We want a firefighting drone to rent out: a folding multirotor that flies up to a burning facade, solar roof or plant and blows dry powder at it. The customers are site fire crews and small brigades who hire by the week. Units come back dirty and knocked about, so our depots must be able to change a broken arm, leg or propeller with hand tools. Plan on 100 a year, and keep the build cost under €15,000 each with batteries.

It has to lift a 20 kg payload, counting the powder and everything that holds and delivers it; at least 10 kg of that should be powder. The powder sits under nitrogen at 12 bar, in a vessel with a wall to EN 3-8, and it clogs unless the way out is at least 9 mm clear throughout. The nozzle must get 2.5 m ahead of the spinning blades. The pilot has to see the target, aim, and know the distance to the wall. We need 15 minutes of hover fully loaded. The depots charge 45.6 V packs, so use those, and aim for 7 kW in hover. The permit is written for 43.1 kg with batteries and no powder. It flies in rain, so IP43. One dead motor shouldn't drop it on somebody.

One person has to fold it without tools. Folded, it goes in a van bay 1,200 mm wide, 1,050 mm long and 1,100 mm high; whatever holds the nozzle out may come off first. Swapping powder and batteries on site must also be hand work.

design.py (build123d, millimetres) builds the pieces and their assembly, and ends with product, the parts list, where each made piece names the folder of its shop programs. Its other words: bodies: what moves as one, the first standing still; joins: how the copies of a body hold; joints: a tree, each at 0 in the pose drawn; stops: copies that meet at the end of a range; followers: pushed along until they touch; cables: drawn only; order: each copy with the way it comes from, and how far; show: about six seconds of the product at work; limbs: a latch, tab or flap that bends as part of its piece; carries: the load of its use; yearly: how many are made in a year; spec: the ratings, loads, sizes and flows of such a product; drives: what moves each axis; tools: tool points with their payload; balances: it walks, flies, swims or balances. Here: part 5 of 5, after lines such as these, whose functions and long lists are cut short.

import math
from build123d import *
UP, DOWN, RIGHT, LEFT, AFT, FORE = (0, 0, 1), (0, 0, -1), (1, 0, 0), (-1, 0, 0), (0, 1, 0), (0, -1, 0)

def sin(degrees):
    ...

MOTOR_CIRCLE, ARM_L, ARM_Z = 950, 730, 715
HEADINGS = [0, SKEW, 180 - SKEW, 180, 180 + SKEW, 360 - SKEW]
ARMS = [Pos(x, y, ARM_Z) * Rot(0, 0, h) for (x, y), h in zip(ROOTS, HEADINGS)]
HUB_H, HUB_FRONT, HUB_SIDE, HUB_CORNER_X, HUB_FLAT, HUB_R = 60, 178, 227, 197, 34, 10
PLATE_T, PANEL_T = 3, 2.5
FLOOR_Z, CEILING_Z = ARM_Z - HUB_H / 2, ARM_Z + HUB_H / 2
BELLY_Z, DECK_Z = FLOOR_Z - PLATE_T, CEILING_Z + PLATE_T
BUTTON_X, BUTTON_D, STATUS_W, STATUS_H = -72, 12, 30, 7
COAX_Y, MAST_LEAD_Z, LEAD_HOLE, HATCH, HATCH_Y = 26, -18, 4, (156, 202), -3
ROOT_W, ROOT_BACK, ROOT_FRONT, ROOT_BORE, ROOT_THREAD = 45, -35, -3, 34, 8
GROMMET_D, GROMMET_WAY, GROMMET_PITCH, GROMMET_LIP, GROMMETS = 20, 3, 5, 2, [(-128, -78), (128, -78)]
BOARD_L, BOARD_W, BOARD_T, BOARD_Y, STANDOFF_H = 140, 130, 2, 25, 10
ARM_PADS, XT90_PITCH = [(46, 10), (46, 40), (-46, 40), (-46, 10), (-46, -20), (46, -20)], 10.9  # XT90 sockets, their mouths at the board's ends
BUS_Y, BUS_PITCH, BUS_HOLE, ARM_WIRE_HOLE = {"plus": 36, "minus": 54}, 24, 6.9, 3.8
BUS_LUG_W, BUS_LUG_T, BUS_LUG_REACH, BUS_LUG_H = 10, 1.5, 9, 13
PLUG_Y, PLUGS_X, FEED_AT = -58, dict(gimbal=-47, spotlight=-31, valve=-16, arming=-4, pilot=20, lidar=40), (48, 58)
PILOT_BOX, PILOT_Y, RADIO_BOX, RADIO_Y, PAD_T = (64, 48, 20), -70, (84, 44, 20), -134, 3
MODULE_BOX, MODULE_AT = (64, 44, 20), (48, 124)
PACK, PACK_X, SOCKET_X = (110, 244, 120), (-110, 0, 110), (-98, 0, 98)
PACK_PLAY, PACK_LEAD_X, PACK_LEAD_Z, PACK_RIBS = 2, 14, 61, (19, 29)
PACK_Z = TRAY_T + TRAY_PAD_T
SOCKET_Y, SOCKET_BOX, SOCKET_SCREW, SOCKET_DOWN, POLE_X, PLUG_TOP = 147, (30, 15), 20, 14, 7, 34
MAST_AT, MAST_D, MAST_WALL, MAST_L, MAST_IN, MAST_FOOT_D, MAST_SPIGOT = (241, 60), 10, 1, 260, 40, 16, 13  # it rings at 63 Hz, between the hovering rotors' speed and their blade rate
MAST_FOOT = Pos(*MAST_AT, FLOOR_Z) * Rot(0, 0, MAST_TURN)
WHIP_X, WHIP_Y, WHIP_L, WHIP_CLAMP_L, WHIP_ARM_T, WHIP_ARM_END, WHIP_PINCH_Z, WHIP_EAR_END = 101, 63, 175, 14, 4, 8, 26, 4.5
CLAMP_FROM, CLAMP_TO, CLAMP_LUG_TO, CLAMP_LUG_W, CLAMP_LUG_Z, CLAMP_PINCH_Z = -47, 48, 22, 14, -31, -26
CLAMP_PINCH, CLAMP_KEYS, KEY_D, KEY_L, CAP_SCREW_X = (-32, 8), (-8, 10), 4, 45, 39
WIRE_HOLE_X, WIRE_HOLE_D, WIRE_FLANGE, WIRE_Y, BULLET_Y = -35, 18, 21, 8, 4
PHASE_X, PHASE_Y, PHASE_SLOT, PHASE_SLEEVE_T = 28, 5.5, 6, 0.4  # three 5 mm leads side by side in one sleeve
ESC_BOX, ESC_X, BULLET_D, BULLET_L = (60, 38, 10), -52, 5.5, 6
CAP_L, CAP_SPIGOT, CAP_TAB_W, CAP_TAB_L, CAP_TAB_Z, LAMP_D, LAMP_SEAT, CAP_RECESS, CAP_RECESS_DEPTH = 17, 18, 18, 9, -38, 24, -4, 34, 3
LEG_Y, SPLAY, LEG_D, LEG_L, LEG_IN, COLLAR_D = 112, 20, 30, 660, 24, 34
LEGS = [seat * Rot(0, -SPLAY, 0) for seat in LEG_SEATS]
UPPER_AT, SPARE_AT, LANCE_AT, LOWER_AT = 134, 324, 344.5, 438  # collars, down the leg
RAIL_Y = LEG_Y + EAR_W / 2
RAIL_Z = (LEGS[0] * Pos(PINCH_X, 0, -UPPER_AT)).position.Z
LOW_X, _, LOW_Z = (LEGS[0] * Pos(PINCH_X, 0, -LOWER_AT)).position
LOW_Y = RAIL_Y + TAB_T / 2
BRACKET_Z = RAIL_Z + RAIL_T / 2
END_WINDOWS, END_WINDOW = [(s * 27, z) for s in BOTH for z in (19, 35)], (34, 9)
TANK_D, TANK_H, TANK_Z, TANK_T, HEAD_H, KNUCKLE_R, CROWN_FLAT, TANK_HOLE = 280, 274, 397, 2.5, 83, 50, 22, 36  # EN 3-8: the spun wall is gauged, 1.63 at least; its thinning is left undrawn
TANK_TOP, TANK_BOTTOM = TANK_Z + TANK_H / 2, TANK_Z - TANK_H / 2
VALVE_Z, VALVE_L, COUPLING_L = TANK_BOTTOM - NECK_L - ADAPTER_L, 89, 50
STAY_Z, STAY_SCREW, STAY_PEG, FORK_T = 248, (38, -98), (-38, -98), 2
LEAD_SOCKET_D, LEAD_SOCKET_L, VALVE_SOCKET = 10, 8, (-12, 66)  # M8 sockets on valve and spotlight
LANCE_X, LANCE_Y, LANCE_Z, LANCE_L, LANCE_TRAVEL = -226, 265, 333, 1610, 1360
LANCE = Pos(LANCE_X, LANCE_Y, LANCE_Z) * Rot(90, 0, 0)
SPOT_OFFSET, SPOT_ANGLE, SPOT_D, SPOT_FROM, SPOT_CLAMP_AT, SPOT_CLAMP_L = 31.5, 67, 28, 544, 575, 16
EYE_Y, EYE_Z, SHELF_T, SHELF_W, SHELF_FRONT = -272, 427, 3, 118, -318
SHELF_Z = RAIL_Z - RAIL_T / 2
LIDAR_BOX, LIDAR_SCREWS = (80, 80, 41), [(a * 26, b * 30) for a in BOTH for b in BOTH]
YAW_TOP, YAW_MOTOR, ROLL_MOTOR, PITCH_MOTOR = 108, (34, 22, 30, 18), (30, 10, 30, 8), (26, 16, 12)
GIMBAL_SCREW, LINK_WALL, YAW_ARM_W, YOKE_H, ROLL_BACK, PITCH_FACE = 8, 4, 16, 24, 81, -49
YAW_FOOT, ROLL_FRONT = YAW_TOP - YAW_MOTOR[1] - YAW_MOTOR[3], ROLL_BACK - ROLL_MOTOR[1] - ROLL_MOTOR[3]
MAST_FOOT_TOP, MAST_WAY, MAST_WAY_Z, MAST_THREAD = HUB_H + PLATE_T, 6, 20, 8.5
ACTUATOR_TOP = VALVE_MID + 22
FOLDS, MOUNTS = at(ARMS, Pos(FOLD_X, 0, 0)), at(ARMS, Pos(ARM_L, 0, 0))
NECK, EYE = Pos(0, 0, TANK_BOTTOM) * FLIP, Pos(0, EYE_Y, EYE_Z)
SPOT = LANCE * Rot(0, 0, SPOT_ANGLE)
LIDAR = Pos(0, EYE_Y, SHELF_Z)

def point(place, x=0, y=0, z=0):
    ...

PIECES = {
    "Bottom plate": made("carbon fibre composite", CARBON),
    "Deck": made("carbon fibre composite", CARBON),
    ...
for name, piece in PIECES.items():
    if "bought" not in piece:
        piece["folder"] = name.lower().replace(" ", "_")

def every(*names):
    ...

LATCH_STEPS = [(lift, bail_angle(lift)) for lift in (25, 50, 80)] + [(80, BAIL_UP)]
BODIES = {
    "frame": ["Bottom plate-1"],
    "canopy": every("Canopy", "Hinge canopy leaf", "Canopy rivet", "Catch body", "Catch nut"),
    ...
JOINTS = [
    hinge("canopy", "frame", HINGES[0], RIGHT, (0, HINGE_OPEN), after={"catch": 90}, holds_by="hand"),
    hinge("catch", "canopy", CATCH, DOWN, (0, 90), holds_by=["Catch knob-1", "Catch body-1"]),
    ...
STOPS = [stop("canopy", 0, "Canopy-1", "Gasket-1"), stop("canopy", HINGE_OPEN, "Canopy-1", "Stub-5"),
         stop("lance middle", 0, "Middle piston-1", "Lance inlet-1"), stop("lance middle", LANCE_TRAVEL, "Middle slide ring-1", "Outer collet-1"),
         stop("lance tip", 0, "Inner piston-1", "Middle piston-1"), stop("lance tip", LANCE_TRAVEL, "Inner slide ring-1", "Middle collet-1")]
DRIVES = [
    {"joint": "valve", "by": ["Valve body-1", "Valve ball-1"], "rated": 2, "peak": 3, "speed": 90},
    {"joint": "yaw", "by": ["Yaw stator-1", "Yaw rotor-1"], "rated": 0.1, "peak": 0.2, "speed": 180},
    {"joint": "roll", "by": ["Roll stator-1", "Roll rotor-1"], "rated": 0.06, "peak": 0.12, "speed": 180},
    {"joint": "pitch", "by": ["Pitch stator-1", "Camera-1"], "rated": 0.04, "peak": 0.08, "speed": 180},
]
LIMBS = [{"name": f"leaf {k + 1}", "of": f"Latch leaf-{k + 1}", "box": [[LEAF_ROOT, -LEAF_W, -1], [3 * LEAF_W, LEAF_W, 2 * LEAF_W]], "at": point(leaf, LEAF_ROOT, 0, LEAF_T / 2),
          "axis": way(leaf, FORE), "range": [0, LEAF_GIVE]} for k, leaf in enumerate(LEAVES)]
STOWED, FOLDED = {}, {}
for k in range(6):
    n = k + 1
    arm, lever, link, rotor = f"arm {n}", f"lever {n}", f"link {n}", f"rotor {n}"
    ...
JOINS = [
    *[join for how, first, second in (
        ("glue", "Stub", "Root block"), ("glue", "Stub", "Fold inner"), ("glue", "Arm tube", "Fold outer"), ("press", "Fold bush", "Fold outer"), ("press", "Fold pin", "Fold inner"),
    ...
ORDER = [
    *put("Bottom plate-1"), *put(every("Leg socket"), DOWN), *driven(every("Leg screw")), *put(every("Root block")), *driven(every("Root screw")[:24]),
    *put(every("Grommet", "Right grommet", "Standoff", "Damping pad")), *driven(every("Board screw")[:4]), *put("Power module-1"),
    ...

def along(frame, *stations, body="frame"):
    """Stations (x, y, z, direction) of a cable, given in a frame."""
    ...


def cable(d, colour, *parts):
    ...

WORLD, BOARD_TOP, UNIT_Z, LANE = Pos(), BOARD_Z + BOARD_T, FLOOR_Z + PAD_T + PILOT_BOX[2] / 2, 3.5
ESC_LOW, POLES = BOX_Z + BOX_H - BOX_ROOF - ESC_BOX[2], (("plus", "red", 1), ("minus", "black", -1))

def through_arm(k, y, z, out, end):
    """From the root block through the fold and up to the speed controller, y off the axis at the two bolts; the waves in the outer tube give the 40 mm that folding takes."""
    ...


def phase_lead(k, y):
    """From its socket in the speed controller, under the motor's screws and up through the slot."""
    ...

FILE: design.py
def arm_cables(k):
    arm, pad_y, side = f"arm {k + 1}", ARM_PADS[k][1], math.copysign(1, ARM_PADS[k][0])
    socket = Pos(side * BOARD_L / 2, BOARD_Y + pad_y, BOARD_TOP) * Rot(0, 0, 90 - 90 * side)
    leads = [cable(5, colour, along(socket, (-4, -s * XT90_PITCH / 2, 3, RIGHT), (22, -s * XT90_PITCH / 2, 5, RIGHT)),
                   through_arm(k, -s * WIRE_Y, 1, (0, -s * BULLET_Y), ESC_LOW + BULLET_L)) for _, colour, s in POLES]
    port = (side * PILOT_BOX[0] / 2, PILOT_Y + 10 * round(sin(HEADINGS[k])), UNIT_Z + 4, (side, 0, 0))
    around = along(WORLD, (side * 100, PILOT_Y + 60, ARM_Z + 15, AFT)) if k in (1, 2) else []
    return leads + [cable(3, "grey", along(WORLD, port), around, through_arm(k, WIRE_Y, 8, (-5.5, 0), ESC_LOW)),
                    *[phase_lead(k, s * PHASE_Y) for s in (-1, 0, 1)],
                    cable(2.5, "black", along(MOUNTS[k], (WIRE_HOLE_X + 5.5, 0, ESC_LOW, DOWN), (WIRE_HOLE_X + 5.5, 0, 16, DOWN), (WIRE_HOLE_X + 15.5, 0, 6, RIGHT), (CLAMP_KEYS[1] + 5, 0, 6, RIGHT),
                                                    (CLAMP_TO + LAMP_SEAT, 0, 0, RIGHT), body=arm))]


def battery_cables(k):
    x, plug, under, bend, leads = SOCKET_X[k], CEILING_Z + PLUG_TOP, CEILING_Z - SOCKET_DOWN + 4, 25, []
    for pole, colour, s in POLES:
        start, lug = Vector(x + s * POLE_X, SOCKET_Y - SOCKET_BOX[1] / 2, under), Vector((k - 1) * BUS_PITCH + BUS_LUG_REACH / 2, BOARD_Y + BUS_Y[pole], under)
        heading = (lug - start).normalized()
        leads += [cable(6, colour, along(WORLD, (PACK_X[k] + s * PACK_LEAD_X, PACK[1] / 2 + 1, DECK_Z + PACK_Z + PACK_LEAD_Z, AFT), (start.X, SOCKET_Y, plug, DOWN))),
                  cable(6, colour, along(WORLD, (*start, FORE), (*(lug - heading * bend), tuple(heading)), (lug.X, lug.Y, BOARD_TOP + BUS_LUG_H, DOWN)))]
    return leads


def from_module(x, y):
    """Over the board, between its bus and its right sockets, and down into the top of a unit."""
    return cable(3, "red", along(WORLD, (x, MODULE_AT[1] - MODULE_BOX[1] / 2, UNIT_Z + 6, FORE), (x, 50, PILOT_TOP + 12, FORE), (x - 9, y + 12, PILOT_TOP + 12, FORE), (x - 9, y, PILOT_TOP, DOWN)))


def from_plug(name):
    return along(WORLD, (PLUGS_X[name], BOARD_Y + PLUG_Y, BOARD_TOP, UP), (PLUGS_X[name], BOARD_Y + PLUG_Y, BOARD_TOP + 14, UP))


def down_leg(side, lane, to):
    """Out through a grommet and down behind a front leg; lanes count the leads from the grommet's middle."""
    x, y = side * GROMMETS[1][0] + lane * GROMMET_PITCH, GROMMETS[1][1]
    return along(WORLD, (x - side * 30, y + 10, ARM_Z + 8, (side, -0.5, 0)), (x, y, FLOOR_Z + 8, DOWN), (x, y, BELLY_Z - 8, DOWN)) + \
        along(LEGS[1 - side], *[(side * lane * LANE, side * 21, -down, DOWN) for down in (70, to)])


def into_bracket(side, lane):
    """Along the front rail and out through a window of the bracket."""
    x, z = side * END_WINDOWS[-1][0] + lane * LANE, BRACKET_Z + END_WINDOWS[0][1]
    return down_leg(side, lane, 100) + along(WORLD, (side * 120, -96 + lane * LANE, RAIL_Z + 2, (-side, 0, 0)), (side * 56, -90 + lane * LANE, RAIL_Z + 6, (-side, 0, 0)), (x, -RAIL_Y + 4, z, FORE), (x, -RAIL_Y - 12, z, FORE))


def to_gimbal(x):
    return along(EYE, (x, 95, SHELF_Z - EYE_Z + 6, (0, -1, -1.5)), (x, 50, YAW_TOP - 12, FORE), (x, YAW_MOTOR[0] / 2 - 0.5, YAW_TOP - 12, FORE))


def whip_lead(k, side):
    return cable(2.5, "black", along(ARMS[k], (WHIP_X, WHIP_Y, 10 - WHIP_ARM_T / 2, UP), (WHIP_X - 12, WHIP_Y - 4, 19, (-1, -0.4, 0)), (30, COAX_Y, 0, LEFT), (ROOT_BACK - 5, COAX_Y, 0, LEFT)),
                 along(WORLD, (side * 85, -70, ARM_Z - 8, (-side * 0.3, -1, 0)), (side * RADIO_BOX[0] / 2, RADIO_Y + 8, UNIT_Z, (-side, 0, 0))))


PILOT_BACK, PILOT_FRONT, PILOT_TOP = PILOT_Y + PILOT_BOX[1] / 2, PILOT_Y - PILOT_BOX[1] / 2, FLOOR_Z + PAD_T + PILOT_BOX[2]
RADIO_BACK = RADIO_Y + RADIO_BOX[1] / 2
FEED = (FEED_AT[0], BOARD_Y + FEED_AT[1])
# Rails and drivers
#   each arm: the bus -> its 100 A fuse -> XT90 plug -> speed controller
#   each arm lamp: its speed controller's 12 V output
#   avionics 12 V: the bus -> 5 A fuse -> XT30 plug -> power module, with one output for the flight controller (0.4 A) and one for the radio (0.5 A); no payload hangs on it
#   payload 12 V, 1.9 A of 3: fuse and step-down on the power board -> a fuse for each branch -> latching plugs with CAN for lidar, spotlight and gimbal
#     (a driver and encoder in each motor, slip rings between); through a fuse and a diode it is also the flight controller's second supply
#   valve: payload 12 V, 0.5 A and 1.5 A to start -> its fuse -> the arming button's second pole -> the only three-pin plug -> a MOSFET that the flight controller switches; its spring shuts it when power fails
#   5 V from the flight controller: satellite head and status lamp; the arming button opens the flight controller's throttle enable and so stops all rotors; only the battery plugs cut their power
# Each arm's leads are threaded from the hub, bullet plugs first; the whips' leads end in MMCX plugs, and the mast's in crimped contacts that click into their shell inside the hub
# The plugs on the cables' ends, and the braided sleeves over the leads in the arms and down the legs, are left undrawn
CABLES = [
    *[lead for k in range(6) for lead in arm_cables(k)], *[lead for k in range(3) for lead in battery_cables(k)],
    cable(4, "red", along(WORLD, (*FEED, BOARD_TOP, UP), (*FEED, BOARD_TOP + 12, UP), (FEED[0], FEED[1] + 15, BOARD_TOP + 27, AFT), (FEED[0], FEED[1] + 30, PILOT_TOP, DOWN))),
    from_module(35, PILOT_Y - 8), from_module(39, RADIO_Y),
    cable(4, "black", from_plug("pilot"), along(WORLD, (PLUGS_X["pilot"], PILOT_BACK - 1, BOARD_TOP + 28, FORE), (PLUGS_X["pilot"], PILOT_BACK - 15, PILOT_TOP, DOWN))),
    cable(3, "black", from_plug("arming"), along(WORLD, (-12, -12, CEILING_Z - 18, (-1, 2, 0)), (BUTTON_X + 24, 100, CEILING_Z - 20, AFT), (BUTTON_X + 3, HUB_FRONT - 18, ARM_Z - 2, AFT))),
    cable(3, "grey", along(WORLD, (12, PILOT_FRONT, UNIT_Z, FORE), (12, RADIO_BACK, UNIT_Z, FORE))),
    cable(2.5, "grey", along(WORLD, (-24, PILOT_BACK - 6, PILOT_TOP, UP), (-28, -25, CEILING_Z - 14, AFT), (BUTTON_X + 16, 100, CEILING_Z - 8, AFT), (BUTTON_X - 2, HUB_FRONT - 18, ARM_Z + 2, AFT))),
    cable(2.5, "grey", along(WORLD, (-16, PILOT_BACK - 6, PILOT_TOP, UP), (-16, -25, CEILING_Z - 14, AFT), (-16, 100, CEILING_Z - 14, AFT), (-15, HUB_FRONT - PANEL_T - 6, ARM_Z, AFT))),
    cable(2.5, "black", along(MAST_FOOT, (0, 0, MAST_FOOT_TOP - MAST_IN + MAST_L, DOWN), (0, 0, MAST_WAY_Z + 5, DOWN), *[(r, 0, MAST_WAY_Z - r, (1, 0, -1)) for r in (3.5, 8.5)], (19, 0, 8, RIGHT)),
          along(ARMS[0], (4, COAX_Y, MAST_LEAD_Z, LEFT), (ROOT_BACK - 5, COAX_Y, MAST_LEAD_Z, LEFT)),
          along(WORLD, (125, -10, FLOOR_Z + 4, (-1, -1, 0)), (80, PILOT_Y + 22, UNIT_Z - 4, (-1, -0.3, 0)), (PILOT_BOX[0] / 2, PILOT_Y + 18, UNIT_Z - 4, LEFT))),
    whip_lead(0, 1), whip_lead(3, -1),
    cable(3, "black", from_plug("lidar"), into_bracket(1, 0.5), along(LIDAR, (20, LIDAR_BOX[1] / 2, 24, FORE))),
    cable(3, "black", along(WORLD, (RADIO_BOX[0] / 2, RADIO_Y - 8, UNIT_Z, RIGHT), (80, -105, ARM_Z, AFT)), into_bracket(1, -0.5), to_gimbal(4)),
    cable(3, "black", from_plug("gimbal"), into_bracket(-1, 1), to_gimbal(-4)),
    cable(2.5, "black", along(EYE, (10, 11, YAW_FOOT + 8, AFT), (10, 52, 52, (0, 1, -1)), (10, ROLL_BACK - 5, 11, DOWN), body="yaw")),
    cable(2.5, "black", along(EYE, (-6, ROLL_FRONT + 4, 13.5, (-1, 0, 0.2)), (-36, ROLL_FRONT - 3, 14, (-1, -0.5, 0)), (PITCH_FACE, 35, 14, FORE), (PITCH_FACE + 6, 6, 11.5, FORE), body="roll")),
    cable(3, "black", from_plug("spotlight"), down_leg(-1, 0, 250), along(WORLD, (-203, -LEG_Y - 6, 392, FORE)), along(SPOT, (SPOT_OFFSET, 0, SPOT_FROM - LEAD_SOCKET_L, UP))),
    cable(3, "black", from_plug("valve"), down_leg(-1, -1, LOWER_AT - 30),
          along(WORLD, (-225, -108, LOW_Z, RIGHT), (-200, 9 - LOW_Y, LOW_Z, RIGHT), (-88, 9 - LOW_Y, LOW_Z, RIGHT), (-56, -92, STAY_Z - 7, (1, 1, 0)), (-25, -40, STAY_Z - 8, AFT), (-24, 10, STAY_Z - 10, AFT),
                (*VALVE_SOCKET, VALVE_Z + ACTUATOR_TOP + LEAD_SOCKET_L, DOWN))),
]

product = {
    "name": "Six-rotor folding firefighting drone",
    "yearly": 100,
    "pieces": PIECES,
    "bodies": BODIES,
    "joins": JOINS,
    "joints": JOINTS,
    "stops": STOPS,
    "drives": DRIVES,
    "tools": [{"on": "Tank boss-1", "at": [0, 0, TANK_Z], "payload_kg": 20}],
    "limbs": LIMBS,
    "followers": [{"joint": limb["name"], "between": [limb["of"], lever], "toward": -1} for limb, lever in zip(LIMBS, every("Latch lever"))],
    "balances": True,
    "cables": CABLES,
    "order": ORDER,
    "show": [
        {"move": {"outer lock": 360, "middle lock": 360}, "seconds": 0.15},
        {"move": {"lance middle": 700, "lance tip": 700}, "seconds": 0.8},
        {"move": {"outer lock": 0, "middle lock": 0}, "seconds": 0.15},
        {"move": {**{f"rotor {n}": 1440 for n in range(1, 7)}, "yaw": 80, "roll": 30, "pitch": -60}, "seconds": 1.5, "steady": True},
        {"move": {**{f"rotor {n}": 2880 for n in range(1, 7)}, "yaw": 0, "roll": 0, "pitch": 0, "valve": 90}, "seconds": 1.5, "steady": True},
        {"move": {"valve": 0, "outer lock": 360, "middle lock": 360}, "seconds": 0.15},
        {"move": {"lance middle": 0, "lance tip": 0, **{j: v + 2880 * j.startswith("rotor") for j, v in STOWED.items()}}, "seconds": 0.8},
        *[{"move": {**{f"lever {n}": lift for n in range(1, 7)}, **{f"link {n}": bail for n in range(1, 7)}}, "seconds": 0.15} for lift, bail in LATCH_STEPS],
        {"move": FOLDED, "seconds": 1.3},
    ],
    "carries": [{"on": ["Tank boss-1"], "newtons": 200}],
    "spec": {
        "grams": 43100,
        "volts": 45.6, "watts": 7000, "ip": 43,
        "loads": [{"in": "Tank half-1", "bar": 12}, {"on": "Motor base-1", "newtons": 180, "way": [0, 0, 1]}],  # charge, and a rotor's full thrust
        "flows": [{"of": "powder in nitrogen", "bar": 12, "in": [0, 0, TANK_BOTTOM + 20], "out": point(LANCE, z=LANCE_L - 2), "open": {"valve": 90}, "shut": {"valve": 0}, "bore": 9}],
    },
}
